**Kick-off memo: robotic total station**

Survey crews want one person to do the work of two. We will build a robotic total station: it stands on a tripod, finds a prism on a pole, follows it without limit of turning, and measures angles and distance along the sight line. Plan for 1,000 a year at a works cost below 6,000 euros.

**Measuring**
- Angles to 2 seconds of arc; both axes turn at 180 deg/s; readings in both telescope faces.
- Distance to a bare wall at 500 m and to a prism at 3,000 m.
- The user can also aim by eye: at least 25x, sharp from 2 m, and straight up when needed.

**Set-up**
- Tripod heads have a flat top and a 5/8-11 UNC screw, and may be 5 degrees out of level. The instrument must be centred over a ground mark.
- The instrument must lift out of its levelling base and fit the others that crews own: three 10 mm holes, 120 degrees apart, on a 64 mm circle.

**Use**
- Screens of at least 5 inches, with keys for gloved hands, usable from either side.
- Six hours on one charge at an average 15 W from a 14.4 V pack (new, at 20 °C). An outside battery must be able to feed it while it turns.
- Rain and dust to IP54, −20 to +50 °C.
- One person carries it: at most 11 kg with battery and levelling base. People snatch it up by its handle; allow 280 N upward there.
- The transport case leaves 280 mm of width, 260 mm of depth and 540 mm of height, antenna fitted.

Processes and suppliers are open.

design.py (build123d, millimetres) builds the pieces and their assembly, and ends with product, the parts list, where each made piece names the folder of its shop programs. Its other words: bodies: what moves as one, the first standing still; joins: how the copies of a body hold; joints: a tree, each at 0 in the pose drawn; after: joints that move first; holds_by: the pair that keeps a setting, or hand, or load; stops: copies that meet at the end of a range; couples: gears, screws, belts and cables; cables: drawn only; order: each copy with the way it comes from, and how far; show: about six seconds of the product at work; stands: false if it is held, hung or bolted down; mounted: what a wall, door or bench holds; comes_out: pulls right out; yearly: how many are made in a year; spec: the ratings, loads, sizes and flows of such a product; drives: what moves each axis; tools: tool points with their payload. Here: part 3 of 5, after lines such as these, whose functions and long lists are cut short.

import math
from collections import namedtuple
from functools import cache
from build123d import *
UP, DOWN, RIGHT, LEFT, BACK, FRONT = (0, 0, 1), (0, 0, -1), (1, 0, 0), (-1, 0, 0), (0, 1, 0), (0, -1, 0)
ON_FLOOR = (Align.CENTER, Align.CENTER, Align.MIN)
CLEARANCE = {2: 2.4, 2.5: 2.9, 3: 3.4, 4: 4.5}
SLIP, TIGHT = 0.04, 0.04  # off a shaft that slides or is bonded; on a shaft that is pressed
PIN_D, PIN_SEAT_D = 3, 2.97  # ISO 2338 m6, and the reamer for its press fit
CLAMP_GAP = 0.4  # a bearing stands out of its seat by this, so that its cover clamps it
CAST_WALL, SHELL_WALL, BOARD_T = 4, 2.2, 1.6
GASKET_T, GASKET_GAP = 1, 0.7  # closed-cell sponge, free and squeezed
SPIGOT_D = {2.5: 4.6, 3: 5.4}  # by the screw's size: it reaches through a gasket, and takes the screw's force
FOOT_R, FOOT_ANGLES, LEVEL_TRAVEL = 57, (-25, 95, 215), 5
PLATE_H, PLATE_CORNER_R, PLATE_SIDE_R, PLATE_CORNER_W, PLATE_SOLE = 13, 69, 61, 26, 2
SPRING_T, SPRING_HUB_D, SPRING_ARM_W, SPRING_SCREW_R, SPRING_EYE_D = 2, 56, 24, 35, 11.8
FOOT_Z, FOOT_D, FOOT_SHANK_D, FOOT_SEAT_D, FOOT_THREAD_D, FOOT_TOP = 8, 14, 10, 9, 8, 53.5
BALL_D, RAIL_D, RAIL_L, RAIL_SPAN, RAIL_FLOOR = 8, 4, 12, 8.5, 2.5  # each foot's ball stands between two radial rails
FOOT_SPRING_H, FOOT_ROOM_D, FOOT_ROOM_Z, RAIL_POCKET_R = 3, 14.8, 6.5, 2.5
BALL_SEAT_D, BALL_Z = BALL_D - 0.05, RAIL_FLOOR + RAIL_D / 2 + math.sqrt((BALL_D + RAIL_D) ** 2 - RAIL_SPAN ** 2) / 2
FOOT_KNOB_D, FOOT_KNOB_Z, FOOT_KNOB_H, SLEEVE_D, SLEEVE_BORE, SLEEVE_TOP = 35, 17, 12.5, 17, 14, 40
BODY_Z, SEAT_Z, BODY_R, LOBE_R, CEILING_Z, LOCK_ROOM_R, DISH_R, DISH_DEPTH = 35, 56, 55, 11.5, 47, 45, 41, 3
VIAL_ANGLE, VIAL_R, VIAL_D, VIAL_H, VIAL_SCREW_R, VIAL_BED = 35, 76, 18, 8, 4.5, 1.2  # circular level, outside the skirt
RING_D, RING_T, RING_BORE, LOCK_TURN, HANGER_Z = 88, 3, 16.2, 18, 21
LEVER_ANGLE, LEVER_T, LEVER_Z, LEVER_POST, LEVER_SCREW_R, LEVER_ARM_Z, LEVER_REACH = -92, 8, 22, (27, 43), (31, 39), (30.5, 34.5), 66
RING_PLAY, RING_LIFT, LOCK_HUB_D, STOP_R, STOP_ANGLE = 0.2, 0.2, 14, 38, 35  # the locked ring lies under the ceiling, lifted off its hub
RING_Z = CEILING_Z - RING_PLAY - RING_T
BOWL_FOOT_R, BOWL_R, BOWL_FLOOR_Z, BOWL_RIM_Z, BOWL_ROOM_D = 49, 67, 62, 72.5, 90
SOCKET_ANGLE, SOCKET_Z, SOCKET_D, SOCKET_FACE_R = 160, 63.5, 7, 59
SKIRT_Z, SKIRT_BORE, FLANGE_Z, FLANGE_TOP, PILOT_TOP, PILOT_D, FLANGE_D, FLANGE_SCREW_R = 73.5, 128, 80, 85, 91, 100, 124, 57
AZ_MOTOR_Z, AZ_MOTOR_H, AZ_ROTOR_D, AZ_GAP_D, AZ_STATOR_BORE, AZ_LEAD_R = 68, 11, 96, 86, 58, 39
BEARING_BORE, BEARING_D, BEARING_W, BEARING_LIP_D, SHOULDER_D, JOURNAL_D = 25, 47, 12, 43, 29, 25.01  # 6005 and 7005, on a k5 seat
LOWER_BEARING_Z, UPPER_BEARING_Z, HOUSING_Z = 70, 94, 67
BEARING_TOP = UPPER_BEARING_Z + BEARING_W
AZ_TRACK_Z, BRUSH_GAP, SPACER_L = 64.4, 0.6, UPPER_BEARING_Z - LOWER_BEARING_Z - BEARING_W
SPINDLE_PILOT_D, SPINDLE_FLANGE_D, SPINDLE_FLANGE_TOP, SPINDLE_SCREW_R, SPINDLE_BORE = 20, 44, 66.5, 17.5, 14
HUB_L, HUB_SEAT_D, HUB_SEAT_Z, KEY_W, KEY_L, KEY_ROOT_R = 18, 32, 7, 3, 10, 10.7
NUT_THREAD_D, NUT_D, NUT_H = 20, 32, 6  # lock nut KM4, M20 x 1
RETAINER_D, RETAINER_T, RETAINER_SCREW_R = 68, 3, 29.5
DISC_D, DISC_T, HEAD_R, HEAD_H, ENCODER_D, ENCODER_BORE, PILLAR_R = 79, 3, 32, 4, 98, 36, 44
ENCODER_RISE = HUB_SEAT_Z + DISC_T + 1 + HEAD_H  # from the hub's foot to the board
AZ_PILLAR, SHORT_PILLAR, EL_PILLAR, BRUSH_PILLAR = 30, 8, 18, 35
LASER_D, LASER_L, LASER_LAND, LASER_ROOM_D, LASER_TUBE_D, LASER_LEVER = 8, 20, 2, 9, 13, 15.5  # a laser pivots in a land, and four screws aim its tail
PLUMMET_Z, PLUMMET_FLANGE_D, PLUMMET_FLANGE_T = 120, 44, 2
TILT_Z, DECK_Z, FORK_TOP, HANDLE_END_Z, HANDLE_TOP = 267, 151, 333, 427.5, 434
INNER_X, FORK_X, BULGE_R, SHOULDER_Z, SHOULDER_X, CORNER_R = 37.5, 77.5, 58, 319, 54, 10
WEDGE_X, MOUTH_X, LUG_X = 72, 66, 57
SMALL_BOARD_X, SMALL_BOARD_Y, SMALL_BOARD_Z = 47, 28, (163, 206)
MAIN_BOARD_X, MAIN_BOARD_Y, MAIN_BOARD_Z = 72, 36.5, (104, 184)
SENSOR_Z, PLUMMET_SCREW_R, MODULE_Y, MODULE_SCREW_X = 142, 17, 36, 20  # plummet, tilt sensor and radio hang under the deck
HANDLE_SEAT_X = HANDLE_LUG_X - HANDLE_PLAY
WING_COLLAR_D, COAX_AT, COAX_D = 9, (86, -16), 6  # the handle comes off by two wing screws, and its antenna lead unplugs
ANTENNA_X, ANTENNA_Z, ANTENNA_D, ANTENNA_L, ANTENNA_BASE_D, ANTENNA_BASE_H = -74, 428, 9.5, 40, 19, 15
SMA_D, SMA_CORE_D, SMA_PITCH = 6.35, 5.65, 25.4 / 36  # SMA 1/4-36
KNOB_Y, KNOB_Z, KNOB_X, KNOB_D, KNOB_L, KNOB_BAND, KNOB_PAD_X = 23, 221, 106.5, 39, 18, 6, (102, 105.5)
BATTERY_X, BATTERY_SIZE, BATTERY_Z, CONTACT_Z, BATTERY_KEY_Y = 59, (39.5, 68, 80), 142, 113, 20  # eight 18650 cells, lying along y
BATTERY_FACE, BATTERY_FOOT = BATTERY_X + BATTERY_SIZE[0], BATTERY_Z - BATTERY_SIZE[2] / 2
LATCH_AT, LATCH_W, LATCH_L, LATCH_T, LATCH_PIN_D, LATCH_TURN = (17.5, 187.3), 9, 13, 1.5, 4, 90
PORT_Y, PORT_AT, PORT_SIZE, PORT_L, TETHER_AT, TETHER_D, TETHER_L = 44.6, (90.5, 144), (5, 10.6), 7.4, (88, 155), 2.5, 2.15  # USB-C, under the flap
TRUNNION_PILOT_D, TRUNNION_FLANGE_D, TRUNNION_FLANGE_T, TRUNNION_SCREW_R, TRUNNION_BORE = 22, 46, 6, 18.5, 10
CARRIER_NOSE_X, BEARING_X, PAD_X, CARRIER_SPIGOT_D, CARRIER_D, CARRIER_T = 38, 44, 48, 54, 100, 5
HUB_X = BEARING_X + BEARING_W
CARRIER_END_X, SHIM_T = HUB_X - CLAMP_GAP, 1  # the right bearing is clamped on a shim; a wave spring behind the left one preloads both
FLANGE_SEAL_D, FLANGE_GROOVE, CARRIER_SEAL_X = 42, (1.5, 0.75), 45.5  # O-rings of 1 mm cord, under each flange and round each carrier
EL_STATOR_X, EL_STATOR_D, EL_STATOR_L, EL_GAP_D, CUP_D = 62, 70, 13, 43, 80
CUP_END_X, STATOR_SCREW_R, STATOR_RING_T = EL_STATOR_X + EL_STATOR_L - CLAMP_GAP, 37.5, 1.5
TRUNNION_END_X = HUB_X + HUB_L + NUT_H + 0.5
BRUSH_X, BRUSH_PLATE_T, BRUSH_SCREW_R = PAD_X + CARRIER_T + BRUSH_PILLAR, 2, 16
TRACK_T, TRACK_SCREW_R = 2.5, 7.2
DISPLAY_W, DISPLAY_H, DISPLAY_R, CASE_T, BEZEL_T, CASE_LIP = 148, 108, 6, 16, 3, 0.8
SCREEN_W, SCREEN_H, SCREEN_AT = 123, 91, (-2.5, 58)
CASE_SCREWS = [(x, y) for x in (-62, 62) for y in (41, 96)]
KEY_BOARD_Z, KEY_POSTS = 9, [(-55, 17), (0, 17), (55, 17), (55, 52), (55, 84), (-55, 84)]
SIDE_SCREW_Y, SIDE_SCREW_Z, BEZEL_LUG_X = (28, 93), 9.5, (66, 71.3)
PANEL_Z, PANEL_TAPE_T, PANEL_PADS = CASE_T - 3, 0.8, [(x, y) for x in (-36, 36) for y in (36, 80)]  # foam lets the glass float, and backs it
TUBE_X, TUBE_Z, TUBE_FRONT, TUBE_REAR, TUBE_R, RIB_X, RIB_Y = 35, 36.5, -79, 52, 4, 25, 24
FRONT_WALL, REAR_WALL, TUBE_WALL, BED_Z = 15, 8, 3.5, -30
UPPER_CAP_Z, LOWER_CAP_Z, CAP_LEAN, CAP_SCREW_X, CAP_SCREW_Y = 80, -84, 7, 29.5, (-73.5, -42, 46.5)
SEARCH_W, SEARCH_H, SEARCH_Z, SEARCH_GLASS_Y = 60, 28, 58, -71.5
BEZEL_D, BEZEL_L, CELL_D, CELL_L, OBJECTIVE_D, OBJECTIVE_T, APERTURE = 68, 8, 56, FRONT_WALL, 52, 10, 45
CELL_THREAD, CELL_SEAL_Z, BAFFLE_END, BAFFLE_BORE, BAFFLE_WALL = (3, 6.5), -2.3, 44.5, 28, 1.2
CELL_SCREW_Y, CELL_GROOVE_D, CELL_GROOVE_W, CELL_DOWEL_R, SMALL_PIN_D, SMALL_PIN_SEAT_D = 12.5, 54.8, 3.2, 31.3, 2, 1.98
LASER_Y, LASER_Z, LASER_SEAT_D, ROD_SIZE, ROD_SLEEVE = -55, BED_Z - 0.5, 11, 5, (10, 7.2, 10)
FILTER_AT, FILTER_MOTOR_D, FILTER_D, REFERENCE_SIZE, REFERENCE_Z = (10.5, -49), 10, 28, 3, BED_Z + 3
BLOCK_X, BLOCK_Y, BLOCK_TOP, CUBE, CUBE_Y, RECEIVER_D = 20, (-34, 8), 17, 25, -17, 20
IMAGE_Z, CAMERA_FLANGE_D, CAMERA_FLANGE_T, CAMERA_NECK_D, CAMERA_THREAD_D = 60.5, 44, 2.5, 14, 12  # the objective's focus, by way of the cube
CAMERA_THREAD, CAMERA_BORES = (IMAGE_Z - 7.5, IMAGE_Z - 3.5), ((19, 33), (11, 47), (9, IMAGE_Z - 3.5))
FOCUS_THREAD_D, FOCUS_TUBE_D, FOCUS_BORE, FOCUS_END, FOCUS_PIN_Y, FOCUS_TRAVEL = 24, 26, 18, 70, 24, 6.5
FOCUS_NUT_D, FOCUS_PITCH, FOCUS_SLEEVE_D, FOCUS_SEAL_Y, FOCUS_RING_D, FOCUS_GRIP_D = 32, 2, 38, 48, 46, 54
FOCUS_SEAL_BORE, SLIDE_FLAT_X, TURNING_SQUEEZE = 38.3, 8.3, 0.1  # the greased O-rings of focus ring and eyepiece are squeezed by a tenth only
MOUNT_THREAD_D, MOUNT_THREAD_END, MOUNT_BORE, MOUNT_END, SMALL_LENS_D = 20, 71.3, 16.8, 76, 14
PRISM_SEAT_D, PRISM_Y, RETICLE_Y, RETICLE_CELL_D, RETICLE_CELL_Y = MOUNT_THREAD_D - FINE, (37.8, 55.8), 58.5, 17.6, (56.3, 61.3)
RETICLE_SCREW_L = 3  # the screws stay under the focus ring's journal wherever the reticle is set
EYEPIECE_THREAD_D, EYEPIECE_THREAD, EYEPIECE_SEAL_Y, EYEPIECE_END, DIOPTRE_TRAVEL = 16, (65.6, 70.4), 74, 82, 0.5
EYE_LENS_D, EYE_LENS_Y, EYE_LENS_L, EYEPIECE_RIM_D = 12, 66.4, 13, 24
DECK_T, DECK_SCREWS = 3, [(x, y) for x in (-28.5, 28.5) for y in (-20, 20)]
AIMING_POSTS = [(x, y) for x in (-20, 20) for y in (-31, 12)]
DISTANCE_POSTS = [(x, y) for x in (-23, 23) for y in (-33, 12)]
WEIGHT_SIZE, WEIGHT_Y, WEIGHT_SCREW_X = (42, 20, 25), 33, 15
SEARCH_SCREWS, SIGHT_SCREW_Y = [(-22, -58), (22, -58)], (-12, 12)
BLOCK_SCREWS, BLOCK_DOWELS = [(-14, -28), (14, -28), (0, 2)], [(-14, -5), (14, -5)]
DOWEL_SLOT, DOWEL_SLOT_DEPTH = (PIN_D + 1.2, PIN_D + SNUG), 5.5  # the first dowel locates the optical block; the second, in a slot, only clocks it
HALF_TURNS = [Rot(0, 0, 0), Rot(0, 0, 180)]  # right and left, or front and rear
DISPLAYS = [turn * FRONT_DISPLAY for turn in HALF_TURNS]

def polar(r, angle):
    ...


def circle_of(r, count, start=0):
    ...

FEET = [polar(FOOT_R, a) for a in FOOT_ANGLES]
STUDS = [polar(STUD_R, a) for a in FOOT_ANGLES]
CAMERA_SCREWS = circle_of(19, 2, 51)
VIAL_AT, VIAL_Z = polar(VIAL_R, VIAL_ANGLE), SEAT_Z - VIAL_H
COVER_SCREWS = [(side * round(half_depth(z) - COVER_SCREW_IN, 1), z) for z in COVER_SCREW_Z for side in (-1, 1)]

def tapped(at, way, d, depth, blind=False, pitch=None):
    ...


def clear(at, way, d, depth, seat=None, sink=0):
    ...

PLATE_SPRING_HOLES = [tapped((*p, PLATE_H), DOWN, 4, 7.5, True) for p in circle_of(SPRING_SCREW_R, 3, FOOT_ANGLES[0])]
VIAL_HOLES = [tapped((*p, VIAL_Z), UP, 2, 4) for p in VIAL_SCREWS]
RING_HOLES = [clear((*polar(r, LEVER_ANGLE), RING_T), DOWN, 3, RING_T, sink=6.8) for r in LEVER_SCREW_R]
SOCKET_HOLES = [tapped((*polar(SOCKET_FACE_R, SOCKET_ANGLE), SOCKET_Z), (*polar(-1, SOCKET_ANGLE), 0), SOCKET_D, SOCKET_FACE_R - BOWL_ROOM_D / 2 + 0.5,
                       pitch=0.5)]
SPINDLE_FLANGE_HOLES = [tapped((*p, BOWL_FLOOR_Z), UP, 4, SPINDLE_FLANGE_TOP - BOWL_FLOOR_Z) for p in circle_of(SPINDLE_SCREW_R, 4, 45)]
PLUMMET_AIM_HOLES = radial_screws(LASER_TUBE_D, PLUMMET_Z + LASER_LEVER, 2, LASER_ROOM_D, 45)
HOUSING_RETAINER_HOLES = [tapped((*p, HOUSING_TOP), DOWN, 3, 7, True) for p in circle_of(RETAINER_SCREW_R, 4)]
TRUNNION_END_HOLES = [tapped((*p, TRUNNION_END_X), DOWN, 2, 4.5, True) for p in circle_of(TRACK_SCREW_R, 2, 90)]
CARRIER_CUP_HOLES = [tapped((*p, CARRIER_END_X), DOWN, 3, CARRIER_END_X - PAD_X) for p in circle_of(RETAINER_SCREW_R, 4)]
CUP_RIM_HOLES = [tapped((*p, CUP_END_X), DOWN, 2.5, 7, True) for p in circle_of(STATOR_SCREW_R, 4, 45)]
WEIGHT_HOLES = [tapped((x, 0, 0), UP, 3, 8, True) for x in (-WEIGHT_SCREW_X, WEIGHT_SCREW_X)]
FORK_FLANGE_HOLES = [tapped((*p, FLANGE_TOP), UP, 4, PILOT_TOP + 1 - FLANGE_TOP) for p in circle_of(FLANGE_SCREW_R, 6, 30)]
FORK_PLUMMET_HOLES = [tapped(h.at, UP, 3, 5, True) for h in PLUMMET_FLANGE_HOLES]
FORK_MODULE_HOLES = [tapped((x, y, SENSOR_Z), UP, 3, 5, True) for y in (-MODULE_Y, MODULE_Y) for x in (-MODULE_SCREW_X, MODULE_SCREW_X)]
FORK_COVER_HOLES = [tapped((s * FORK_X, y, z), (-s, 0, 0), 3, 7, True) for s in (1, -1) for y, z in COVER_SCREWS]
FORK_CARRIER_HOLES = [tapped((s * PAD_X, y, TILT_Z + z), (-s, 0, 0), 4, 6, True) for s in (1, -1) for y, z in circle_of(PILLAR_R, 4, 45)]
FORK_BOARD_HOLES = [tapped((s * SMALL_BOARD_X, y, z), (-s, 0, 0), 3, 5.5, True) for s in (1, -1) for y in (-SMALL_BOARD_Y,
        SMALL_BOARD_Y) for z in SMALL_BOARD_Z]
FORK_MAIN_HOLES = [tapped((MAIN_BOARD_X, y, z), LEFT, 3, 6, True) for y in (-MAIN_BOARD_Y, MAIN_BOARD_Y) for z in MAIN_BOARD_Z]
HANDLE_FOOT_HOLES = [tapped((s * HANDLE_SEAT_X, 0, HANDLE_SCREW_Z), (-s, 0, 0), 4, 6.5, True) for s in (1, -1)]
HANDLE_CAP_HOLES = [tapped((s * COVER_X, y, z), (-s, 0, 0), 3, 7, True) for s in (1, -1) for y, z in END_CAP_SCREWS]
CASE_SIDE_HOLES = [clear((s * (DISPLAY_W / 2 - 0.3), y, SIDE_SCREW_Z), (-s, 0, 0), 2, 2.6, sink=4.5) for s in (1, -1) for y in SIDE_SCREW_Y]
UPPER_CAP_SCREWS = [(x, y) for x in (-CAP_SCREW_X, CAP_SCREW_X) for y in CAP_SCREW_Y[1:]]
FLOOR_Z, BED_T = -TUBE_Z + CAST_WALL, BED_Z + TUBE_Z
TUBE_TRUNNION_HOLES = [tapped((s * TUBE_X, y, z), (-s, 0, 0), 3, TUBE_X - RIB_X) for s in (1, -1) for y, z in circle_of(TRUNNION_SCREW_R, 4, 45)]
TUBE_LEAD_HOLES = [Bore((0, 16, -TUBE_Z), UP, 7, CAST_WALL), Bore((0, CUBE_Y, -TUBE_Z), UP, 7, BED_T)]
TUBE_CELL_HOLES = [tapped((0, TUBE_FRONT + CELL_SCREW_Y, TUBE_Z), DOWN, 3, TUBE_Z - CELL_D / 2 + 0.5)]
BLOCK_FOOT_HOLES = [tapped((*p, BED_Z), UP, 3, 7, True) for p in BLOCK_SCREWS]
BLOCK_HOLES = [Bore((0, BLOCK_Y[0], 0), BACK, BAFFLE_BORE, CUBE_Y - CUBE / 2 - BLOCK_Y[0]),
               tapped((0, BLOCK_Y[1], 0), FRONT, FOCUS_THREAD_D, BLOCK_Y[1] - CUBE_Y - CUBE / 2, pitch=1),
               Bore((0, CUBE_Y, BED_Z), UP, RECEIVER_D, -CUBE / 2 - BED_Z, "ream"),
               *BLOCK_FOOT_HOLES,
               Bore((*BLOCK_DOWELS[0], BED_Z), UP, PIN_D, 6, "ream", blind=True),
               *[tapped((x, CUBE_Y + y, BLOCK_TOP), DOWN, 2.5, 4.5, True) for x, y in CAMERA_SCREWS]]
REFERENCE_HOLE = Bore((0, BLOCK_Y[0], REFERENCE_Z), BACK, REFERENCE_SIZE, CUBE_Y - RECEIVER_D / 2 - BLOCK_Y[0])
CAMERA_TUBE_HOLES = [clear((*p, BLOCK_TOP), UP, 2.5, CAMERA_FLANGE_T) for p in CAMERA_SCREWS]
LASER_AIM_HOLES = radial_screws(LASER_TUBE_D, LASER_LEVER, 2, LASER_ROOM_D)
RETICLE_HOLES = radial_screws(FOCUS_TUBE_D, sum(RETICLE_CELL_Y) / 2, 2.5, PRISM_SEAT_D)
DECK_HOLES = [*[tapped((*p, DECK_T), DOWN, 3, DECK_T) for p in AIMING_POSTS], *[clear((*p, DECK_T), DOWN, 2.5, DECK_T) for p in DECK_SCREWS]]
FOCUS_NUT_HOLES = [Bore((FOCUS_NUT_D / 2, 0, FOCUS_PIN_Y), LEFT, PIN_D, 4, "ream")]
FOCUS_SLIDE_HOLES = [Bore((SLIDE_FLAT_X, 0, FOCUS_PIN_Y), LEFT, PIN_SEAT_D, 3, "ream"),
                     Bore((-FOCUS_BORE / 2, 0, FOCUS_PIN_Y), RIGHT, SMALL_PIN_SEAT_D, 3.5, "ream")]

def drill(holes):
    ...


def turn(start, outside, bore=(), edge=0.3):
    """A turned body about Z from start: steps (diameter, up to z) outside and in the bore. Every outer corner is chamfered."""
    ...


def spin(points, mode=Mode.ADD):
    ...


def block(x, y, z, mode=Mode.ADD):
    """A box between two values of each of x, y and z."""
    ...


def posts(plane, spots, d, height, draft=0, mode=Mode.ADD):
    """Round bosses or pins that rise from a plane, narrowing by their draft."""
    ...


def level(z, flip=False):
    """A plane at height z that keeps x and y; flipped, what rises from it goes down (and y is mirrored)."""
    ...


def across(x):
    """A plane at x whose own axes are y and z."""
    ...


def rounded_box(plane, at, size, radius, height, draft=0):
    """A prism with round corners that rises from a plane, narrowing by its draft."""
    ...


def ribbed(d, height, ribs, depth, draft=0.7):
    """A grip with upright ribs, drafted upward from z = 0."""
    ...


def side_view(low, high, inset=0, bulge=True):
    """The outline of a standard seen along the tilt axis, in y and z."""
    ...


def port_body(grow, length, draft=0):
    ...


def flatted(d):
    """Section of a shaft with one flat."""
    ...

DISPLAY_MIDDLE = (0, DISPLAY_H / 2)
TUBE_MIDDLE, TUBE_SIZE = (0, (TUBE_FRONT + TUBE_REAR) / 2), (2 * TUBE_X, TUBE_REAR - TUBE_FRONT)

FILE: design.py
@cache
def laser_sleeve_blank():
    """z runs from the laser's face to its tail."""
    end = LASER_LEVER + 2
    with BuildPart() as blank:
        turn(0, [(LASER_SEAT_D - SLIP, LASER_Z + TUBE_Z), (LASER_TUBE_D, end)], [(LASER_D, LASER_LAND), (LASER_ROOM_D, end)], 0.2)
    return blank.part


def make_laser_sleeve():
    with BuildPart() as sleeve:
        add(laser_sleeve_blank())
        drill(LASER_AIM_HOLES)
    return sleeve.part


@cache
def camera_tube_blank():
    start, end = CAMERA_THREAD
    with BuildPart() as blank:
        turn(BLOCK_TOP, [(CAMERA_FLANGE_D, BLOCK_TOP + CAMERA_FLANGE_T), (22, TUBE_Z - 1.5), (CAMERA_NECK_D, start - 1.5), (CAMERA_THREAD_D - 1, start),
                         (CAMERA_THREAD_D, end)], CAMERA_BORES[-1:], 0.2)
        for d, z in CAMERA_BORES[:-1]:
            posts(level(BLOCK_TOP), [(0, 0)], d, z - BLOCK_TOP, mode=Mode.SUBTRACT)
    return blank.part


def make_camera_tube():
    """Carries the aiming camera through deck and board to the objective's focus; its thread sets the image sharp."""
    with BuildPart() as tube:
        add(camera_tube_blank())
        drill(CAMERA_TUBE_HOLES)
    return tube.part


CUBE_POCKET = (CUBE + 9, CUBE + 0.2)


def make_optical_block():
    with BuildPart() as body:
        block((-BLOCK_X, BLOCK_X), BLOCK_Y, (BED_Z, BLOCK_TOP))
        add(rounded_box(level(-CUBE / 2), (0, CUBE_Y), CUBE_POCKET, 4.5, BLOCK_TOP + CUBE), mode=Mode.SUBTRACT)
        with BuildSketch(level(BED_Z)), Locations([BLOCK_DOWELS[1]]):
            SlotOverall(*DOWEL_SLOT)
        extrude(amount=DOWEL_SLOT_DEPTH, mode=Mode.SUBTRACT)
        chamfer(body.faces().sort_by(Axis.Z)[0].inner_wires()[0].edges(), 0.3)
        drill([*BLOCK_HOLES, REFERENCE_HOLE])
    return body.part


DECK_Y, DECK_X, DECK_SLOT = (-68, 44), 31, (0, 19)


def make_sensor_deck():
    with BuildPart() as deck:
        with BuildSketch():
            with Locations([(0, sum(DECK_Y) / 2)]):
                RectangleRounded(2 * DECK_X, DECK_Y[1] - DECK_Y[0], 2)
            with Locations(UPPER_CAP_SCREWS):
                Circle(5.5, mode=Mode.SUBTRACT)
            with Locations([DECK_SLOT]):
                SlotOverall(26, 6, mode=Mode.SUBTRACT)
            with Locations([(0, CUBE_Y)]):
                Circle(CAMERA_NECK_D / 2 + 0.5, mode=Mode.SUBTRACT)
            with Locations(SEARCH_SCREWS + [(h.at[0], WEIGHT_Y) for h in WEIGHT_HOLES]):
                Circle(CLEARANCE[3] / 2, mode=Mode.SUBTRACT)
        extrude(amount=DECK_T)
        drill(DECK_HOLES)
    return deck.part


def make_trim_weight():
    with BuildPart() as weight:
        Box(*WEIGHT_SIZE, align=ON_FLOOR)
        drill(WEIGHT_HOLES)
    return weight.part


@cache
def focus_tube_blank():
    """z runs toward the eye, from the tilt axis. The focus ring's long journal is sealed by its grease."""
    face = BLOCK_Y[1]
    with BuildPart() as blank:
        turn(face - 8, [(FOCUS_THREAD_D, face - 1.5), (FOCUS_THREAD_D - 1.6, face), (FOCUS_NUT_D + 2, face + 4), (FOCUS_TUBE_D - SLIP, FOCUS_END)],
             [(FOCUS_BORE, PRISM_Y[0]), (PRISM_SEAT_D, FOCUS_END - 6), (MOUNT_THREAD_D, FOCUS_END)], 0.2)
    return blank.part


PIN_SLOT, FOCUS_LENS_Y = (2 * FOCUS_TRAVEL + PIN_D + 0.1, PIN_D + 0.1), FOCUS_PIN_Y - 3.5


def make_focus_tube():
    with BuildPart() as tube:
        add(focus_tube_blank())
        with BuildSketch(Plane((FOCUS_BORE / 2 - 1, 0, FOCUS_PIN_Y), x_dir=UP, z_dir=RIGHT)):
            SlotOverall(*PIN_SLOT)
        extrude(amount=6, mode=Mode.SUBTRACT)
        drill(RETICLE_HOLES)
    return tube.part


def make_reticle_cell():
    """Floats between four screws, which hold it upright and on the axis."""
    start, end = RETICLE_CELL_Y
    with BuildPart() as cell:
        turn(start, [(RETICLE_CELL_D, end)], [(SMALL_LENS_D - 2, RETICLE_Y), (SMALL_LENS_D, end)], 0.2)
    return cell.part


@cache
def focus_slide_blank():
    with BuildPart() as blank:
        turn(FOCUS_PIN_Y - 7, [(FOCUS_BORE - SLIP, FOCUS_PIN_Y + 7)], [(SMALL_LENS_D, FOCUS_LENS_Y), (12, FOCUS_PIN_Y + 7)])
    return blank.part


def make_focus_slide():
    """A ball plunger holds the two edges of its flat against the tube's bore, as in a vee, with 3 N: some thirty times its weight."""
    with BuildPart() as slide:
        add(focus_slide_blank())
        block((SLIDE_FLAT_X, FOCUS_BORE), (-FOCUS_BORE, FOCUS_BORE), (0, FOCUS_END), Mode.SUBTRACT)
        drill(FOCUS_SLIDE_HOLES)
    return slide.part


@cache
def focus_nut_blank():
    with BuildPart() as blank:
        turn(FOCUS_PIN_Y - 5, [(FOCUS_NUT_D, FOCUS_PIN_Y + 5)], [(FOCUS_TUBE_D, FOCUS_PIN_Y + 5)], 0.5)
    return blank.part


def make_focus_nut():
    with BuildPart() as nut:
        add(focus_nut_blank())
        drill(FOCUS_NUT_HOLES)
    return nut.part


RING_START, RING_THREAD_END = BLOCK_Y[1] + 4.05, FOCUS_PIN_Y + FOCUS_TRAVEL + 6


def seal_root(bore):
    """Groove of a turning seal's O-ring, whose cord is 1 mm."""
    return bore - 2 * (1 - TURNING_SQUEEZE)


def make_focus_ring():
    with BuildPart() as ring:
        turn(RING_START, [(FOCUS_SLEEVE_D, FOCUS_SEAL_Y - 0.75), (seal_root(FOCUS_SEAL_BORE), FOCUS_SEAL_Y + 0.75), (FOCUS_SLEEVE_D, TUBE_REAR + 0.5),
                          (FOCUS_RING_D, FOCUS_END - 0.05)],
             [(FOCUS_NUT_D, RING_THREAD_END), (FOCUS_NUT_D - 2.2, RING_THREAD_END + 5), (FOCUS_TUBE_D, FOCUS_END - 0.05)], 0.2)
    return ring.part


GRIP_L = 16


def make_focus_grip():
    with BuildPart() as grip:
        add(ribbed(FOCUS_GRIP_D, GRIP_L, 40, 1))
        posts(level(0), [(0, 0)], FOCUS_RING_D, GRIP_L, mode=Mode.SUBTRACT)
    return grip.part


def make_eyepiece_mount():
    """Its flange keeps the focus ring on the tube."""
    with BuildPart() as mount:
        turn(FOCUS_END - 4.8, [(MOUNT_THREAD_D, FOCUS_END - 1.5), (MOUNT_THREAD_D - 1.2, FOCUS_END), (30, MOUNT_END)],
             [(EYEPIECE_THREAD_D, MOUNT_THREAD_END), (MOUNT_BORE, MOUNT_END)])
    return mount.part

def make_eyepiece():
    """Screws in and out by its knurled rim until the reticle is sharp; its O-ring seals it and keeps the setting."""
    (start, end), land, root = EYEPIECE_THREAD, MOUNT_BORE - 0.1, seal_root(MOUNT_BORE)
    with BuildPart() as barrel:
        turn(start, [(EYEPIECE_THREAD_D, end), (EYEPIECE_THREAD_D - 1.2, end + 1.5), (land, EYEPIECE_SEAL_Y - 0.75), (root, EYEPIECE_SEAL_Y + 0.75),
                     (land, MOUNT_END + DIOPTRE_TRAVEL), (EYEPIECE_RIM_D, EYEPIECE_END)],
             [(EYE_LENS_D - 2, EYE_LENS_Y), (EYE_LENS_D, EYEPIECE_END)], 0.25)
    return barrel.part


# Gaskets, at their free thickness

def make_cover_gasket():
    with BuildPart() as gasket:
        with BuildSketch():
            add(side_view(FLANGE_Z + 0.2, FORK_TOP - 0.2, 0.2))
            add(side_view(FLANGE_Z + 3.4, FORK_TOP - 3.4, 3.6), mode=Mode.SUBTRACT)
            with Locations(COVER_SCREWS):
                Circle(5.8)
                Circle(SPIGOT_D[3] / 2 + 0.2, mode=Mode.SUBTRACT)
        extrude(amount=GASKET_T, dir=UP)
    return gasket.part


def make_cap_gasket():
    spots = [(x, y) for x in (-CAP_SCREW_X, CAP_SCREW_X) for y in CAP_SCREW_Y]
    with BuildPart() as gasket:
        with BuildSketch():
            with Locations([TUBE_MIDDLE]):
                RectangleRounded(TUBE_SIZE[0] - 0.2, TUBE_SIZE[1] - 0.2, TUBE_R)
                RectangleRounded(TUBE_SIZE[0] - 6.6, TUBE_SIZE[1] - 6.6, 1, mode=Mode.SUBTRACT)
            with Locations(spots):
                Circle(4.7)
                Circle(SPIGOT_D[2.5] / 2 + 0.2, mode=Mode.SUBTRACT)
        extrude(amount=GASKET_T)
    return gasket.part


def make_display_gasket():
    (left, low), (right, high) = CASE_SCREWS[0], CASE_SCREWS[-1]
    with BuildPart() as gasket:
        with BuildSketch():
            with Locations([(0, (low + high) / 2 - 0.5)]):
                RectangleRounded(2 * WEDGE_X - 2, high - low + 18, 4)
                RectangleRounded(2 * LUG_X - 2, high - low + 11, 2, mode=Mode.SUBTRACT)
            with Locations(CASE_SCREWS):
                Circle(SPIGOT_D[3] / 2 + 0.2, mode=Mode.SUBTRACT)
        extrude(amount=GASKET_T)
    return gasket.part


# Circuit boards: size, middle, screw holes with their diameter, and where each plug stands

Board = namedtuple("Board", "size middle holes hole_d plugs")
SMALL_MIDDLE_Z, MAIN_MIDDLE_Z = sum(SMALL_BOARD_Z) / 2, sum(MAIN_BOARD_Z) / 2
SMALL_HOLES = [(y, z - SMALL_MIDDLE_Z) for y in (-SMALL_BOARD_Y, SMALL_BOARD_Y) for z in SMALL_BOARD_Z]
POWER = Board((64, 51), (0, 0), SMALL_HOLES, 3.2, dict(battery=(-17, -20), servo=(-3, -20), main=(13.5, -20), socket=(0, 19)))
SERVO = Board((64, 51), (0, 0), SMALL_HOLES, 3.2,
              dict(supply=(-15, -19), azimuth=(0, -19), elevation=(15, -19), main=(-14, 21), az_code=(0, 21), el_code=(14, 21)))
MAIN = Board((81, 88), (0, 0), [(y, z - MAIN_MIDDLE_Z) for y in (-MAIN_BOARD_Y, MAIN_BOARD_Y) for z in MAIN_BOARD_Z], 3.2,
             dict(front=(-22, -39), supply=(0, -38), rear=(22, -39), servo=(-22, 39), telescope=(-8, 39), left_knob=(6, 39), right_knob=(20, 39),
                  usb=(-27, -5), tilt=(-14, -5), plummet=(-3, -5), radio=(24, -5)))  # the last four stand on its back
ENCODER = Board((ENCODER_D, ENCODER_D), (0, 0), circle_of(PILLAR_R, 4), 3.2, dict(servo=(33, 20)))
KEYPAD = Board((141, 102), DISPLAY_MIDDLE, KEY_POSTS, 2.4, dict(main=(0, 68), panel=(0, 96)))
AIMING = Board((48, 51), (0, -9.5), AIMING_POSTS, 3.2, dict(main=(-10, 11.5), camera=(0.5, 11.5), distance=(10, 11.5), search=(0, -30.5)))
DISTANCE = Board((55, 78), (0, 23), [(x, -y) for x, y in DISTANCE_POSTS], 3.2, dict(aiming=(0, -11), receiver=(-21, 14), laser=(-12, 57), filter=(12, 57)))
MODULE_SIZE, MODULE_AT = (56, 40, 5), (0, 6)
KEYPAD_NOTCH = (12, 9)


def bare_board(board):
    with BuildPart() as laminate:
        with BuildSketch():
            if board is ENCODER:
                Circle(ENCODER_D / 2)
                Circle(ENCODER_BORE / 2, mode=Mode.SUBTRACT)
            else:
                with Locations([board.middle]):
                    RectangleRounded(*board.size, 3.5 if board is KEYPAD else 2)
            if board is AIMING:
                with Locations([(0, CUBE_Y)]):
                    Circle(CAMERA_NECK_D / 2 + 0.5, mode=Mode.SUBTRACT)
            if board is KEYPAD:
                with Locations([(s * BEZEL_LUG_X[1], y) for s in (1, -1) for y in SIDE_SCREW_Y]):
                    RectangleRounded(*KEYPAD_NOTCH, 1, mode=Mode.SUBTRACT)
            with Locations(board.holes):
                Circle(board.hole_d / 2, mode=Mode.SUBTRACT)
        extrude(amount=BOARD_T)
    return laminate.part


def make_power_board():
    x, y = POWER.plugs["battery"]
    with BuildPart() as board:
        add(bare_board(POWER))
        posts(level(0), [(x, y - 0.3)], 3, BOARD_T, mode=Mode.SUBTRACT)  # for the peg of the battery's socket
    return board.part


def make_servo_board():
    return bare_board(SERVO)


def make_main_board():
    return bare_board(MAIN)


def make_encoder_board():
    return bare_board(ENCODER)


def make_key_board():
    return bare_board(KEYPAD)


def make_aiming_board():
    return bare_board(AIMING)


def make_distance_board():
    return bare_board(DISTANCE)


# Bought parts, modelled simply

def ring_part(outside, bore, start, end, holes=(), edge=0.3):
    with BuildPart() as ring:
        turn(start, [(outside, end)], [(bore, end)] if bore else (), edge)
        if holes:
            drill(holes)
    return ring.part


def box_part(size, radius=1, holes=()):
    with BuildPart() as box:
        add(rounded_box(level(0), (0, 0), size[:2], radius, size[2]))
        if holes:
            drill(holes)
    return box.part


HEAD_D = {"ISO4762": {2.5: 4.5, 3: 5.5, 4: 7}, "ISO7380": {2.5: 4.7, 3: 5.7, 4: 7.6, 5: 9.5},
          "ISO7045": {2: 4}, "TAPPING": {2.2: 4.2}, "ISO10642": {2: 4.5, 3: 6.72}, "ISO4026": {2: 2, 2.5: 2.5, 3: 3}}


def make_screw(standard, d, length):
    tip = [(0, -length), (0.38 * d, -length), (d / 2, 0.12 * d - length)]
    r = HEAD_D[standard][d] / 2
    top = {"ISO4762": d, "ISO7380": 0.55 * d, "ISO7045": 0.8 * d, "TAPPING": 0.83 * d}.get(standard, 0)
    dome = [(d / 2, 0), (r, 0), (r, 0.2 * top), (0.8 * r, 0.65 * top), (0.5 * r, top)]
    head = {"ISO4762": [(d / 2, 0), (r, 0), (r, 0.9 * top), (0.9 * r, top)], "ISO10642": [(d / 2, d / 2 - r), (r, 0)], "ISO4026": [(r, 0)]}.get(standard, dome)
    with BuildPart() as screw:
        spin([*tip, *head, (0, top)])
        with BuildSketch(level(top)):
            RegularPolygon((0.4 if standard == "ISO4762" else 0.27) * d, 6, major_radius=False)
        extrude(amount=-0.4 * d, mode=Mode.SUBTRACT)
    return screw.part


def make_pillar(length):
    """Hexagon spacer M3, male below and female above."""
    with BuildPart() as pillar:
        with BuildSketch():
            RegularPolygon(2.5, 6, major_radius=False, rotation=30)
        extrude(amount=length)
        posts(level(-PILLAR_STUD), [(0, 0)], 3, PILLAR_STUD)
        posts(level(length - PILLAR_THREAD), [(0, 0)], 3, PILLAR_THREAD, mode=Mode.SUBTRACT)
    return pillar.part


PILLAR_STUD, PILLAR_THREAD = 5, 6


def make_inner_ring():
    return ring_part(32, BEARING_BORE, 0, BEARING_W, edge=0)


def make_outer_ring():
    return ring_part(BEARING_D, 32.1, 0, BEARING_W)


def make_laser():
    return ring_part(LASER_D - SLIP, 0, 0, LASER_L)


def make_ball():
    with BuildPart() as ball:
        Sphere(BALL_D / 2)
    return ball.part


def make_key():
    with BuildPart() as key:
        with BuildSketch(Plane((KEY_ROOT_R, 0, HUB_L / 2), x_dir=UP, z_dir=RIGHT)):
            SlotOverall(KEY_L, KEY_W)
        extrude(amount=KEY_W)
    return key.part


def make_circular_level():
    """Three screws draw it onto a rubber cushion, and so set it."""
    with BuildPart() as vial:
        add(Pos(*VIAL_AT) * ring_part(VIAL_D, 0, VIAL_Z, SEAT_Z))
        drill(VIAL_HOLES)
    return vial.part


def make_lock_nut():
    with BuildPart() as nut:
        turn(0, [(NUT_D, NUT_H)], [(NUT_THREAD_D, NUT_H)], 0.5)
        with PolarLocations(NUT_D / 2, 4):
            Box(4, 4, NUT_H, align=ON_FLOOR, mode=Mode.SUBTRACT)
    return nut.part


def make_stator(outside, bore, length, slots, slot_r, slot_size):
    """Laminated ring with its wound teeth."""
    with BuildPart() as stator:
        turn(0, [(outside, length)], [(bore, length)])
        with PolarLocations(slot_r, slots, 45):
            Box(*slot_size, length, align=ON_FLOOR, mode=Mode.SUBTRACT)
    return stator.part


def make_lens(d, thickness, sag, aperture=None):
    """Flat behind; the front stands out, or is hollow, by its sag."""
    r = (aperture or d - 1) / 2
    with BuildPart() as lens:
        with BuildSketch(Plane.XZ):
            with BuildLine():
                Polyline((0, sag), (0, -thickness), (d / 2, -thickness), (d / 2, 0), (r, 0))
                TangentArc((0, sag), (r, 0), tangent=(1, 0))
            make_face()
        revolve(axis=Axis.Z)
    return lens.part


def make_injection_mirror():
    """A square glass rod, cemented to the objective. The laser's beam enters its flat underside, and its end turns the beam onto the sight line."""
    half = ROD_SIZE / 2
    with BuildPart() as rod:
        block((-half, half), (TUBE_FRONT + OBJECTIVE_T, LASER_Y + half), (-half, half))
        split(bisect_by=Plane((0, LASER_Y, 0), z_dir=(0, 1, 1)), keep=Keep.BOTTOM)
    return rod.part


def make_reference_prism():
    """Drawn in the laser's beam, which its mirror face turns toward the optical block."""
    half = REFERENCE_SIZE / 2
    with BuildPart() as prism:
        with BuildSketch(Plane.YZ):
            Polygon((-half, -half), (half, half), (-half, half), align=None)
        extrude(amount=half, both=True)
    return prism.part


def make_ball_plunger():
    """z runs inward from the ball's tip."""
    with BuildPart() as plunger:
        spin([(0, 0), (0.3, 0.05), (0.5, 0.3), (SMALL_PIN_D / 2, 0.3), (SMALL_PIN_D / 2, 3), (0, 3)])
    return plunger.part


SEARCH_FRONT, SEARCH_EYES = -67, ((-4, 9), (13, 19))  # x and diameter of emitter and receiver
SEARCH_EYE_Z, DECK_TOP = SEARCH_Z - 2.5, TUBE_Z + DECK_T
SEARCH_HOLES = [tapped((*p, DECK_TOP), UP, 3, 6, True) for p in SEARCH_SCREWS]


def make_search_module():
    with BuildPart() as module:
        block((-28, 28), (SEARCH_FRONT, SEARCH_FRONT + 19), (DECK_TOP, SEARCH_Z + SEARCH_H / 2))
        drill(SEARCH_HOLES)
    return module.part


def make_camera():
    """Its sensor lies at the image, 7 behind its face."""
    with BuildPart() as camera:
        turn(IMAGE_Z - 7, [(20, IMAGE_Z + 5.5)], [(CAMERA_THREAD_D, IMAGE_Z - 2), (0, IMAGE_Z + 5.5)])
    return camera.part


FILTER_Z = REFERENCE_Z + REFERENCE_SIZE / 2


def make_filter_motor():
    with BuildPart() as motor:
        turn(BED_Z - 15, [(FILTER_MOTOR_D - SLIP, BED_Z)], [(0, BED_Z - 4), (3, BED_Z)])
    return motor.part


def make_filter_shaft():
    with BuildPart() as shaft:
        turn(BED_Z - 3.9, [(2.96, BED_Z + 1)])
        extrude(Pos(0, 0, BED_Z + 0.5) * flatted(2.9), FILTER_Z + 1.5 - BED_Z, dir=UP)
    return shaft.part


def make_filter_disc():
    with BuildPart() as disc:
        turn(FILTER_Z - 2.5, [(6, FILTER_Z), (FILTER_D, FILTER_Z + 1)], edge=0.2)
        extrude(Pos(0, 0, BED_Z) * flatted(2.9 + SLIP), 10, dir=UP, mode=Mode.SUBTRACT)
    return disc.part


SIGHT_HOLES = [tapped((0, y, 0), DOWN, 2, 3.2) for y in SIGHT_SCREW_Y]


def make_coarse_sight():
    with BuildPart() as sight:
        block((-4, 4), (-17, 17), (-4, 0))
        posts(Plane((0, -20, -5.5), z_dir=BACK), [(0, 0)], 9, 40)
        posts(Plane((0, -20, -6), z_dir=BACK), [(0, 0)], 4, 40, mode=Mode.SUBTRACT)
        drill(SIGHT_HOLES)
    return sight.part


def make_touch_panel():
    ledge = CASE_T - PANEL_TAPE_T
    with BuildPart() as panel:
        add(rounded_box(level(PANEL_Z), SCREEN_AT, (SCREEN_W + 3, SCREEN_H + 3), 1, ledge - PANEL_Z))
        add(rounded_box(level(ledge), SCREEN_AT, (SCREEN_W - 1, SCREEN_H - 1), 0.8, PANEL_TAPE_T + BEZEL_T - 0.3))
    return panel.part


def make_panel_tape():
    with BuildPart() as tape:
        for more, mode in ((3, Mode.ADD), (-0.6, Mode.SUBTRACT)):
            add(rounded_box(level(CASE_T), SCREEN_AT, (SCREEN_W + more, SCREEN_H + more), 1, -PANEL_TAPE_T), mode=mode)
    return tape.part


def make_antenna():
    with BuildPart() as antenna:
        turn(-5, [(SMA_D, 0), (ANTENNA_D + 0.6, 2), (ANTENNA_D, ANTENNA_L - 7), (ANTENNA_D + 0.6, ANTENNA_L)], edge=0)
        fillet(antenna.edges().sort_by(Axis.Z)[-1], 4.5)
    return antenna.part


def make_coax_jack():
    with BuildPart() as jack:
        turn(-7.5, [(COAX_D - SLIP, -0.2)], [(0, -4), (3.5, -0.2)])
    return jack.part


def make_coax_plug():
    with BuildPart() as plug:
        turn(-4, [(3.5 - SLIP, 0.3), (COAX_D - SLIP, 7)])
    return plug.part


def make_wing_screw():
    with BuildPart() as screw:
        turn(-10, [(4, 0), (WING_COLLAR_D, 9)])
        add(rounded_box(level(7), (0, 0), (20, 3.5), 1.5, 12))
    return screw.part


def make_socket():
    """Takes an elbow plug, 20 high, which the displays pass with 13 to spare."""
    with BuildPart() as socket:
        turn(-10, [(SOCKET_D, 0), (10, 1.5)], [(0, -6), (4.5, 1.5)])
    return socket.part


def make_knob_encoder():
    with BuildPart() as encoder:
        block((-6, 6), (-6.5, 6.5), (-6.5, 0))
        turn(0, [(7, 7)], [(6, 7)], 0)
    return encoder.part


def make_knob_shaft():
    with BuildPart() as shaft:
        turn(0.05, [(6 - SLIP, 9)])
        add(Pos(0, 0, 8.6) * ribbed(6, 10.7, 18, 0.3, 0))
    return shaft.part


def make_panel_nut():
    with BuildPart() as nut:
        with BuildSketch():
            RegularPolygon(5, 6, major_radius=False)
            Circle(3.5, mode=Mode.SUBTRACT)
        extrude(amount=2)
    return nut.part


def make_battery():
    """With a groove for the bay's rib, and a pull tab folded onto its face."""
    depth, width, height = BATTERY_SIZE
    with BuildPart() as pack:
        add(box_part((width, height, depth), 3))
        fillet(pack.edges().group_by(Axis.Z)[0], 1.5)
        block((BATTERY_KEY_Y - 1.6, BATTERY_KEY_Y + 1.6), (-height / 2, 2.4 - height / 2), (0, depth - 4), Mode.SUBTRACT)
        add(rounded_box(level(depth), (0, 0), (20, 36), 3, 0.6))
    return pack.part


def make_latch_screw():
    with BuildPart() as screw:
        turn(-3.5, [(3, 0), (LATCH_PIN_D, LATCH_T + 0.5), (7, LATCH_T + 2.3)], edge=0.2)
        block((-4, 4), (-0.4, 0.4), (LATCH_T + 1.4, LATCH_T + 3), Mode.SUBTRACT)
    return screw.part


def make_port_socket():
    with BuildPart() as socket:
        add([port_body(0, PORT_L), port_body(1, 0.8)])
        add(port_body(-1.2, PORT_L - 1), mode=Mode.SUBTRACT)
    return socket.part


def make_battery_contacts():
    with BuildPart() as contacts:
        block((BATTERY_X - 6.5, BATTERY_X - 1.8), (-13, 13), (CONTACT_Z - 5, CONTACT_Z + 5))
        block((BATTERY_X - 1.8, BATTERY_X - 0.6), (-9.9, 9.9), (CONTACT_Z - 2.9, CONTACT_Z + 2.9))
        posts(across(BATTERY_X - 0.6), [(y, CONTACT_Z) for y in (-6, 0, 6)], 2, 0.6)
    return contacts.part


def module_flange(holes):
    y = holes[0].at[1]
    block((-25, 25), (y - 11, y + 11), (SENSOR_Z - 2, SENSOR_Z))
    drill([clear(h.at, DOWN, 3, 2) for h in holes])


def make_tilt_sensor():
    with BuildPart() as sensor:
        module_flange(FORK_MODULE_HOLES[:2])
        posts(level(SENSOR_Z - 10), [(0, -MODULE_Y)], 21, 8)
    return sensor.part


def make_radio():
    with BuildPart() as radio:
        module_flange(FORK_MODULE_HOLES[2:])
        block((-15, 15), (MODULE_Y - 10, MODULE_Y + 10), (SENSOR_Z - 6, SENSOR_Z - 2))
    return radio.part


def make_track_ring():
    with BuildPart() as ring:
        turn(TRUNNION_END_X - 3, [(TRUNNION_BORE - 0.1, TRUNNION_END_X), (40, EL_TRACK_X)], [(8, EL_TRACK_X)])
        drill([clear(h.at, UP, 2, TRACK_T) for h in TRUNNION_END_HOLES])
    return ring.part


EL_TRACK_X = TRUNNION_END_X + TRACK_T
BRUSH_HOLES = [tapped((x, 0, BRUSH_X), DOWN, 2.5, BRUSH_X - EL_TRACK_X - BRUSH_GAP) for x in (-BRUSH_SCREW_R, BRUSH_SCREW_R)]


def make_brush_ring(outside, bore, back, track, tracks, holes=()):
    """The brush half of a slip ring: six sprung brushes bridge the gap to the tracks, which lie between two radii."""
    face = track + math.copysign(BRUSH_GAP, back - track)
    with BuildPart() as ring:
        add(ring_part(outside, bore, *sorted((back, face)), holes))
        posts(level(min(face, track)), [polar(tracks[0] + (tracks[1] - tracks[0]) * k / 5, 30 + 60 * k) for k in range(6)], 1.6, BRUSH_GAP)
    return ring.part


def make_grommet(hole, bore):
    """A rubber bush with one collar; z runs into the hole."""
    with BuildPart() as grommet:
        turn(-1, [(hole.d + 2, 0), (hole.d, hole.depth)], [(bore, hole.depth)], 0.2)
    return grommet.part


def make_o_ring(bore, cord):
    with BuildPart() as ring:
        Torus((bore + cord) / 2, cord / 2)
    return ring.part


# Where every copy stands

HERE = [Location()]
TELESCOPE = Pos(0, 0, TILT_Z)
TO_TARGET, TO_EYE = TELESCOPE * Pos(0, TUBE_FRONT, 0) * Rot(90, 0, 0), TELESCOPE * Rot(-90, 0, 0)
RIGHT_AXIS, LEFT_AXIS = TILT_AXES = [turn * TELESCOPE * Rot(0, 90, 0) for turn in HALF_TURNS]
LEFT_SIDE = HALF_TURNS[1]
LATCH = LEFT_SIDE * across(BATTERY_FACE).location * Pos(*LATCH_AT)
MOTOR_HUB = LEFT_AXIS * Pos(0, 0, HUB_X)
CODE_HUBS = [Pos(0, 0, BEARING_TOP), RIGHT_AXIS * Pos(0, 0, HUB_X)]
HUBS = [*CODE_HUBS, MOTOR_HUB]
AZ_BEARINGS, EL_BEARINGS = [Pos(0, 0, LOWER_BEARING_Z), Pos(0, 0, UPPER_BEARING_Z)], [axis * Pos(0, 0, BEARING_X) for axis in TILT_AXES]
ENCODERS = [hub * Pos(0, 0, ENCODER_RISE) for hub in CODE_HUBS]
KNOBS = [Pos(0, KNOB_Y, KNOB_Z) * Rot(0, s * 90, 0) for s in (1, -1)]
SERVO_AT, POWER_AT = [turn * across(SMALL_BOARD_X).location * Pos(0, SMALL_MIDDLE_Z, 0) for turn in HALF_TURNS]
MAIN_AT = across(MAIN_BOARD_X).location * Pos(0, MAIN_MIDDLE_Z, 0)
AIMING_AT = TELESCOPE * Pos(0, 0, DECK_TOP + SHORT_PILLAR)
UNDER_TUBE = TELESCOPE * Pos(0, 0, -TUBE_Z) * Rot(180, 0, 0)
DISTANCE_AT = UNDER_TUBE * Pos(0, 0, EL_PILLAR)
CAMERA_AT, LASER_AT = TELESCOPE * Pos(0, CUBE_Y, 0), TELESCOPE * Pos(0, LASER_Y, LASER_Z) * Rot(180, 0, 0)
KEYPADS = [place * Pos(0, 0, KEY_BOARD_Z) for place in DISPLAYS]
GASKET_SINK = (GASKET_T - GASKET_GAP) / 2
AIM_SCREW_LIFT = (LASER_D - SLIP - LASER_TUBE_D) / 2 + 3


def spots(places, points, z):
    return [place * Pos(*p, z) for place in places for p in points]


def heads(holes, lift, place=Location()):
    """Screws that go into these holes, their heads so far before each mouth."""
    return [place * Plane(Vector(h.at) - Vector(h.way) * lift, z_dir=-Vector(h.way)).location for h in holes]


AT = {
    "Base plate": HERE,
    "Tripod insert": HERE,
    "Spring plate": [Pos(0, 0, PLATE_H)],
    "Spring screw": heads(PLATE_SPRING_HOLES, SPRING_T),
    "Footscrew": spots(HERE, FEET, 0),
    "Foot ball": spots(HERE, FEET, BALL_Z),
    "Foot rail": [Rot(0, 0, a) * Pos(FOOT_R - RAIL_L / 2, s * RAIL_SPAN / 2, RAIL_FLOOR + RAIL_D / 2) * Rot(0, 90, 0) for a in FOOT_ANGLES for s in (1, -1)],
    "Foot spring": spots(HERE, FEET, PLATE_H - FOOT_SPRING_H),
    "Stop screw": spots(HERE, FEET, FOOT_TOP),
    "Footscrew knob": spots(HERE, FEET, FOOT_KNOB_Z),
    "Footscrew bush": spots(HERE, FEET, 0),
    "Play nut": spots(HERE, FEET, 0),
    "Footscrew cap": spots(HERE, FEET, 0),
    "Tribrach body": HERE,
    "Circular level": HERE,
    "Level cushion": [Pos(*VIAL_AT, VIAL_Z - VIAL_BED / 2)],
    "Level screw": heads(VIAL_HOLES, VIAL_Z - BODY_Z),
    "Stop pin": [Pos(*polar(STOP_R, STOP_ANGLE), RING_Z)],
    "Lock ring": [Pos(0, 0, RING_Z)],
    "Lock lever": [Rot(0, 0, LEVER_ANGLE) * Pos(0, LEVER_T / 2, 0) * Rot(90, 0, 0)],
    "Lever screw": heads(RING_HOLES, 0, Pos(0, 0, RING_Z)),
    "Wave spring": [Pos(0, 0, RING_Z + RING_T)],
    "Lock hub": HERE,
    "Fixed base": HERE,
    "Stud": spots(HERE, STUDS, 0),
    "Socket": heads(SOCKET_HOLES, 0),
    "Azimuth rotor": [Pos(0, 0, AZ_MOTOR_Z)],
    "Azimuth brush ring": HERE,
    "Spindle": HERE,
    "Spindle screw": heads(SPINDLE_FLANGE_HOLES, BOWL_FLOOR_Z - SEAT_Z),
    "Spindle dowel": [Pos(SPINDLE_SCREW_R, 0, SPINDLE_FLANGE_TOP - 8)],
    "Plummet window": [Pos(0, 0, BOWL_FLOOR_Z - 3)],
    "Azimuth inner ring": AZ_BEARINGS,
    "Azimuth outer ring": AZ_BEARINGS,
    "Inner spacer": [Pos(0, 0, LOWER_BEARING_Z + BEARING_W)],
    "Bearing inner ring": EL_BEARINGS,
    "Bearing outer ring": EL_BEARINGS,
    "Key": HUBS,
    "Axis hub": HUBS,
    "Lock nut": [hub * Pos(0, 0, HUB_L) for hub in HUBS],
    "Code disc": [hub * Pos(0, 0, HUB_SEAT_Z) for hub in CODE_HUBS],
    "Encoder board": ENCODERS,
    "Encoder screw": spots(ENCODERS, ENCODER.holes, BOARD_T),
    "Read head": [place * Rot(0, 0, 45 + 90 * k) * Pos(HEAD_R, 0, -HEAD_H) for place in ENCODERS for k in range(4)],
    "Bearing housing": HERE,
    "Bearing spacer": [Pos(0, 0, LOWER_BEARING_Z + BEARING_W)],
    "Bearing retainer": CODE_HUBS,
    "Retainer screw": heads(HOUSING_RETAINER_HOLES, CLAMP_GAP + RETAINER_T) + heads(CARRIER_CUP_HOLES, CLAMP_GAP + RETAINER_T, RIGHT_AXIS),
    "Azimuth pillar": spots(HERE, ENCODER.holes, PILOT_TOP),
    "Azimuth stator": [Pos(0, 0, AZ_MOTOR_Z)],
    "Azimuth track ring": HERE,
    "Housing screw": heads(FORK_FLANGE_HOLES, FLANGE_TOP - FLANGE_Z),
    "Fork": HERE,
    "Tilt sensor": HERE,
    "Radio": HERE,
    "Module screw": heads(FORK_MODULE_HOLES + FORK_PLUMMET_HOLES, 2),
    "Plummet holder": HERE,
    "Laser plummet": [Pos(0, 0, PLUMMET_Z)],
    "Plummet screw": heads(PLUMMET_AIM_HOLES, AIM_SCREW_LIFT),
    "Trunnion": TILT_AXES,
    "Trunnion screw": heads(TUBE_TRUNNION_HOLES, TRUNNION_FLANGE_T - 3.2, TELESCOPE),
    "Bearing carrier": TILT_AXES,
    "Carrier seal": [axis * Pos(0, 0, CARRIER_SEAL_X) for axis in TILT_AXES],
    "Bearing shim": [RIGHT_AXIS * Pos(0, 0, BEARING_X - SHIM_T)],
    "Bearing spring": [LEFT_AXIS * Pos(0, 0, BEARING_X - SHIM_T)],
    "Carrier screw": heads(FORK_CARRIER_HOLES, CARRIER_T),
    "Encoder pillar": spots([RIGHT_AXIS], ENCODER.holes, PAD_X + CARRIER_T),
    "Motor cup": [LEFT_AXIS],
    "Cup screw": heads(CARRIER_CUP_HOLES, CLAMP_GAP + RETAINER_T, LEFT_AXIS),
    "Elevation stator": [LEFT_AXIS * Pos(0, 0, EL_STATOR_X)],
    "Stator ring": [LEFT_AXIS * Pos(0, 0, EL_STATOR_X + EL_STATOR_L)],
    "Stator screw": heads(CUP_RIM_HOLES, CLAMP_GAP + STATOR_RING_T, LEFT_AXIS),
    "Elevation rotor": [MOTOR_HUB * Pos(0, 0, HUB_SEAT_Z)],
    "Elevation track ring": [LEFT_AXIS],
    "Track screw": heads(TRUNNION_END_HOLES, TRACK_T, LEFT_AXIS),
    "Elevation brush ring": [LEFT_AXIS],
    "Brush plate": [LEFT_AXIS * Pos(0, 0, BRUSH_X)],
    "Brush pillar": spots([LEFT_AXIS], circle_of(PILLAR_R, 2), PAD_X + CARRIER_T),
    "Brush screw": heads(BRUSH_HOLES, BRUSH_PLATE_T, LEFT_AXIS),
    "Brush plate screw": spots([LEFT_AXIS], circle_of(PILLAR_R, 2), BRUSH_X + BRUSH_PLATE_T),
    "Servo board": [SERVO_AT],
    "Power board": [POWER_AT],
    "Main board": [MAIN_AT],
    "Computer module": [MAIN_AT * Pos(*MODULE_AT, BOARD_T)],
    "Board screw": heads(FORK_BOARD_HOLES + FORK_MAIN_HOLES, BOARD_T),
    "Cover gasket": [turn * across(FORK_X - GASKET_SINK).location for turn in HALF_TURNS],
    "Right cover": HERE,
    "Left cover": [LEFT_SIDE],
    "Cover screw": heads(FORK_COVER_HOLES, GASKET_GAP + 3),
    "Knob encoder": [knob * Pos(0, 0, KNOB_PAD_X[0]) for knob in KNOBS],
    "Knob shaft": [knob * Pos(0, 0, KNOB_PAD_X[0]) for knob in KNOBS],
    "Panel nut": [knob * Pos(0, 0, KNOB_PAD_X[1]) for knob in KNOBS],
    "Jog knob": [knob * Pos(0, 0, KNOB_X) for knob in KNOBS],
    "Battery contacts": [LEFT_SIDE],
    "Battery": [LEFT_SIDE * across(BATTERY_X).location * Pos(0, BATTERY_Z, 0)],
    "Latch insert": [LATCH],
    "Battery latch": [LATCH],
    "Latch washer": [LATCH * Pos(0, 0, LATCH_T)],
    "Latch screw": [LATCH],
    "Port socket": [LEFT_SIDE],
    "Port flap": [LEFT_SIDE],
    "Door seal": [LEFT_SIDE],
    "Battery door": [LEFT_SIDE],
    "Handle": HERE,

    "Handle screw": heads(HANDLE_FOOT_HOLES, FORK_X - HANDLE_SEAT_X),
    "Handle end": HALF_TURNS,
    "Handle end screw": heads(HANDLE_CAP_HOLES, SHELL_WALL),
    "Antenna base": [Pos(ANTENNA_X, 0, ANTENNA_Z)],
    "Antenna contact": [Pos(ANTENNA_X, 0, ANTENNA_Z + ANTENNA_BASE_H - 9)],
    **dict.fromkeys(("Coax jack", "Coax plug"), [LEFT_SIDE * Pos(*COAX_AT, FORK_TOP)]),
    "Antenna": [Pos(ANTENNA_X, 0, ANTENNA_Z + ANTENNA_BASE_H)],
    "Display gasket": [place * Pos(0, 0, -GASKET_GAP - GASKET_SINK) for place in DISPLAYS],
    "Display case": DISPLAYS,
    "Case screw": spots(DISPLAYS, CASE_SCREWS, SHELL_WALL),
    "Key board": KEYPADS,
    "Key board screw": spots(KEYPADS, KEY_POSTS, BOARD_T),
    "Key mat": DISPLAYS,
    "Touch panel": DISPLAYS,
    "Panel tape": DISPLAYS,
    "Panel pad": spots(KEYPADS, PANEL_PADS, BOARD_T),
    "Bezel seal": DISPLAYS,
    "Display bezel": DISPLAYS,
    "Bezel screw": [at for place in DISPLAYS for at in heads(CASE_SIDE_HOLES, 0, place)],
    "Telescope body": [TELESCOPE],
    "Flange seal": [axis * Pos(0, 0, TUBE_X - FLANGE_GROOVE[1] / 2) for axis in TILT_AXES],
    **{name: [TELESCOPE * Pos(h.at)] for name, h in zip(("Telescope grommet", "Receiver grommet"), TUBE_LEAD_HOLES)},
    "Trim weight": [UNDER_TUBE * Pos(0, -WEIGHT_Y, 0), TELESCOPE * Pos(0, WEIGHT_Y, DECK_TOP)],
    "Weight screw": [*heads(WEIGHT_HOLES, CAST_WALL, UNDER_TUBE * Pos(0, -WEIGHT_Y, 0)), *heads(WEIGHT_HOLES, DECK_T, TELESCOPE * Pos(0, WEIGHT_Y, DECK_TOP))],
    "Optical block": [TELESCOPE],
    "Block dowel": spots([TELESCOPE], BLOCK_DOWELS, BED_Z - 5),
    "Block screw": heads(BLOCK_FOOT_HOLES, BED_T, TELESCOPE),
    "Splitter cube": [TELESCOPE * Pos(0, CUBE_Y, -CUBE / 2)],
    "Distance receiver": [TELESCOPE * Pos(0, CUBE_Y, 0)],
    "Camera tube": [CAMERA_AT],
    "Aiming camera": [CAMERA_AT],
    "Camera screw": spots([CAMERA_AT], CAMERA_SCREWS, BLOCK_TOP + CAMERA_FLANGE_T),
    "Laser sleeve": [LASER_AT],
    "Laser": [LASER_AT],
    "Laser screw": heads(LASER_AIM_HOLES, AIM_SCREW_LIFT, LASER_AT),
    "Filter motor": spots([TELESCOPE], [FILTER_AT], 0),
    "Filter shaft": spots([TELESCOPE], [FILTER_AT], 0),
    "Filter disc": spots([TELESCOPE], [FILTER_AT], 0),
    "Reference prism": [TELESCOPE * Pos(*FILTER_AT, REFERENCE_Z) * Rot(0, 0, 180) * Pos(-FILTER_AT[0], LASER_Y - FILTER_AT[1], 0)],
    "Lens cell": [TO_TARGET],
    "Cell seal": [TO_TARGET * Pos(0, 0, CELL_SEAL_Z)],
    "Objective": [TO_TARGET],
    "Lens retainer": [TO_TARGET],
    "Injection mirror": [TELESCOPE],
    "Prism sleeve": [TO_EYE * Pos(0, 0, TUBE_FRONT + OBJECTIVE_T)],
    "Cell dowel": [TO_TARGET * Pos(0, CELL_DOWEL_R, -3.5)],
    "Cell screw": heads(TUBE_CELL_HOLES, CELL_GROOVE_D / 2 + 5 - TUBE_Z, TELESCOPE),
    "Focus tube": [TO_EYE],
    "Focus slide": [TO_EYE],
    "Focus lens": [TO_EYE * Pos(0, 0, FOCUS_LENS_Y) * Rot(180, 0, 0) * Pos(0, 0, 3)],
    "Focus nut": [TO_EYE],
    "Focus pin": [TO_EYE * Pos(6.3, 0, FOCUS_PIN_Y) * Rot(0, 90, 0)],
    "Ball plunger": [TO_EYE * Pos(-FOCUS_BORE / 2, 0, FOCUS_PIN_Y) * Rot(0, 90, 0)],
    "Erecting prism": [TO_EYE],
    "Reticle cell": [TO_EYE],
    "Reticle": [TO_EYE],
    "Reticle screw": heads(RETICLE_HOLES, (RETICLE_CELL_D - FOCUS_TUBE_D) / 2 + RETICLE_SCREW_L, TO_EYE),
    "Focus ring": [TO_EYE],
    "Focus seal": [TO_EYE * Pos(0, 0, FOCUS_SEAL_Y)],
    "Focus grip": [TO_EYE * Pos(0, 0, TUBE_REAR + 1.2)],
    "Eyepiece mount": [TO_EYE],
    "Eyepiece": [TO_EYE],
    "Eyepiece seal": [TO_EYE * Pos(0, 0, EYEPIECE_SEAL_Y)],
